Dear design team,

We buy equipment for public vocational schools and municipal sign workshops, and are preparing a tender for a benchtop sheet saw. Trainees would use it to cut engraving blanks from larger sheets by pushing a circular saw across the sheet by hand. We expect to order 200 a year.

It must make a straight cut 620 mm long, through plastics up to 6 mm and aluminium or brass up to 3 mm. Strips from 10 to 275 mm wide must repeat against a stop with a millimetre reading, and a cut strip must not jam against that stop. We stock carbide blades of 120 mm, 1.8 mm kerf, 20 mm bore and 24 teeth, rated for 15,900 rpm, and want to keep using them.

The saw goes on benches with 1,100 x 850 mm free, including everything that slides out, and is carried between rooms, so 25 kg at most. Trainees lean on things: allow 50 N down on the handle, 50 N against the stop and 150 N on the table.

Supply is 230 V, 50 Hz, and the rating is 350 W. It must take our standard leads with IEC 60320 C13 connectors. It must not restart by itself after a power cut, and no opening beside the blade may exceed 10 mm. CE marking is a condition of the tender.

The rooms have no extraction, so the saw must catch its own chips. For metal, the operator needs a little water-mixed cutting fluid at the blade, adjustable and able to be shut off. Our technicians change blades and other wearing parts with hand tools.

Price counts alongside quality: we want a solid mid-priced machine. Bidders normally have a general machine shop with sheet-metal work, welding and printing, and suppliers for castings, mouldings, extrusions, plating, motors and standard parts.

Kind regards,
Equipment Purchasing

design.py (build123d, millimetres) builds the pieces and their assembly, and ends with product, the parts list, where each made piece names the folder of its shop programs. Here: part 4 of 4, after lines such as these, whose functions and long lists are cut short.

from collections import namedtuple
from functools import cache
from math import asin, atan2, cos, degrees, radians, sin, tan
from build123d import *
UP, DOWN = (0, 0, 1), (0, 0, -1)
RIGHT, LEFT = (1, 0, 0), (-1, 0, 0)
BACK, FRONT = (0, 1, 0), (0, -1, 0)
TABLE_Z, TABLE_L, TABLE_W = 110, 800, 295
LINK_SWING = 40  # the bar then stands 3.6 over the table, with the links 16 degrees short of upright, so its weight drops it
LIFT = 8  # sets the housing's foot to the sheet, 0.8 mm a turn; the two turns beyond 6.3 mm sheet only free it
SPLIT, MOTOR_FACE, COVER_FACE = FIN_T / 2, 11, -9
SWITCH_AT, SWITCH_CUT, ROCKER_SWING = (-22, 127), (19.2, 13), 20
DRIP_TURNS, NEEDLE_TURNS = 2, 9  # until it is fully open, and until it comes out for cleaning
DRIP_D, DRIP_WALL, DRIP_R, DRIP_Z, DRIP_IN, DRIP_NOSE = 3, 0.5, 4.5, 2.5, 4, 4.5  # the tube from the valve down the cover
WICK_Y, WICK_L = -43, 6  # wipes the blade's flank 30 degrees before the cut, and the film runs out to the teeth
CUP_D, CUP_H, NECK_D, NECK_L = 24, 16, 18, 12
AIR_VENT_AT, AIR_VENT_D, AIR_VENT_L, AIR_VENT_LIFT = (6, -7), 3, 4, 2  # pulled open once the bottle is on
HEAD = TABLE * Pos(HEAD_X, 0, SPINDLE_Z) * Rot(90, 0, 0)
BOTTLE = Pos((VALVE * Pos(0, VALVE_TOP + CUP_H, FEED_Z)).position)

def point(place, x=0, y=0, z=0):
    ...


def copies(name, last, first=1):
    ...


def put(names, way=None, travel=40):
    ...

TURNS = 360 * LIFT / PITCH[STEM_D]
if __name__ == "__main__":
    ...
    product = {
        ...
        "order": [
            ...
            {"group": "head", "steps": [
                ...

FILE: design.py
                {"group": "carriage", "steps": [
                    put("Carriage block-1"), put("Ball bushing-1", LEFT), put("Ball bushing-2", RIGHT), put("Wiper-1", LEFT), put("Wiper-2", RIGHT),
                    put("Grease nipple-1", FRONT), put("Depth screw-1", UP), put("Keeper-1", UP, 50), put(copies("Keeper screw", 2), UP),
                    {"group": "top plate", "steps": [put("Top plate-1"), put(copies("Guide pin", 4), DOWN), put(copies("Head dowel", 2), DOWN)]}, put("@top plate", UP, 80),
                    put(copies("Lift stop", 2), DOWN), put(copies("Lift stop screw", 2), DOWN),
                    put("Depth nut-1", UP), put(copies("Nut screw", 2), UP), put("Crosspiece-1", UP),
                    put("Grip bracket-1", RIGHT), put(copies("Bracket screw", 4), RIGHT), put("Grip-1", UP), put("Grip screw-1", RIGHT),
                    put(copies("Bumper", 2), RIGHT)]},
                put("@carriage", UP, 60), put(copies("Hanger lock washer", 2), UP, 80), put(copies("Hanger screw", 2), UP, 80)]},
            *[{"group": f"{hand.lower()} post", "steps": [put(f"{hand} post-1"), put(f"Post dowel-{k}", DOWN, 20)]} for k, hand in ((1, "Left"), (2, "Right"))],
            # Bar, head and posts go on as one, so the bar lines the posts up before they are bolted down.
            {"group": "gantry", "steps": [
                put("@head"), put("Guide bar-1", LEFT, TABLE_L), put("@left post", LEFT), put("Bar screw-1", LEFT), put("@right post", RIGHT)]},
            put("@gantry", UP, 60), put(copies("Post lock washer", 4), DOWN, 30), put(copies("Post screw", 4), DOWN, 30), put("Bar set screw-1", BACK),
            # The bottle is filled and capped upright with its vent shut, then turned over and screwed in by its cap.
            {"group": "bottle", "steps": [put(["Bottle-1", "Air vent-1"]), put("Bottle socket-1", DOWN)]},
            put("Socket seal-1", UP), put("@bottle", UP), put("Cord connector-1", UP), put("Mains plug-1", FRONT, 250), put("Chip bag-1", RIGHT),
            {"group": "hose", "steps": [put("Hose end-1"), put("Hose clip-1", LEFT)]}, put("@hose", RIGHT),
        ],
        "show": [
            {"move": {"carriage": 360, "left lock": 180, "right lock": 180, "depth screw": TURNS / 2}, "seconds": 1.2},
            {"move": {"stop": -110}, "seconds": 0.8},
            {"move": {"left lock": 0, "right lock": 0, "stop lift": LINK_SWING, "depth screw": 540}, "seconds": 0.7},
            {"move": {"stop lift": 0, "switch": ROCKER_SWING, "air vent": AIR_VENT_LIFT, "drip": 360}, "seconds": 0.5},
            {"move": {"carriage": -270, "spindle": 7200}, "seconds": 3, "steady": True},
            {"move": {"carriage": 0, "switch": 0, "air vent": 0, "drip": 0, "depth screw": 0}, "seconds": 0.8},
        ],
        "carries": [{"on": ["Mat-1"], "newtons": 150}],
        "spec": {
            "grams": 23000, "volts": 230, "watts": 350,
            "loads": [{"on": "Grip-1", "newtons": 50, "way": DOWN}, {"on": "Stop bar-1", "newtons": 50, "way": FRONT}],
            "work": [{"drive": "depth screw", "by": "finger", "out": "head lift", "travel": LIFT, "newtons": 40}],
            # water-mixed cutting fluid with a rust inhibitor, under its own head
            "flows": [{"of": "water", "bar": 0.01, "in": point(BOTTLE, 0, 0, -NECK_L / 2), "out": point(HEAD, 0, WICK_Y + 2 * DRIP_R, COVER_FACE - DRIP_Z),
                       "open": {"drip": 360 * DRIP_TURNS}, "shut": {"drip": 0}, "bore": 0.8}],
        },
    }
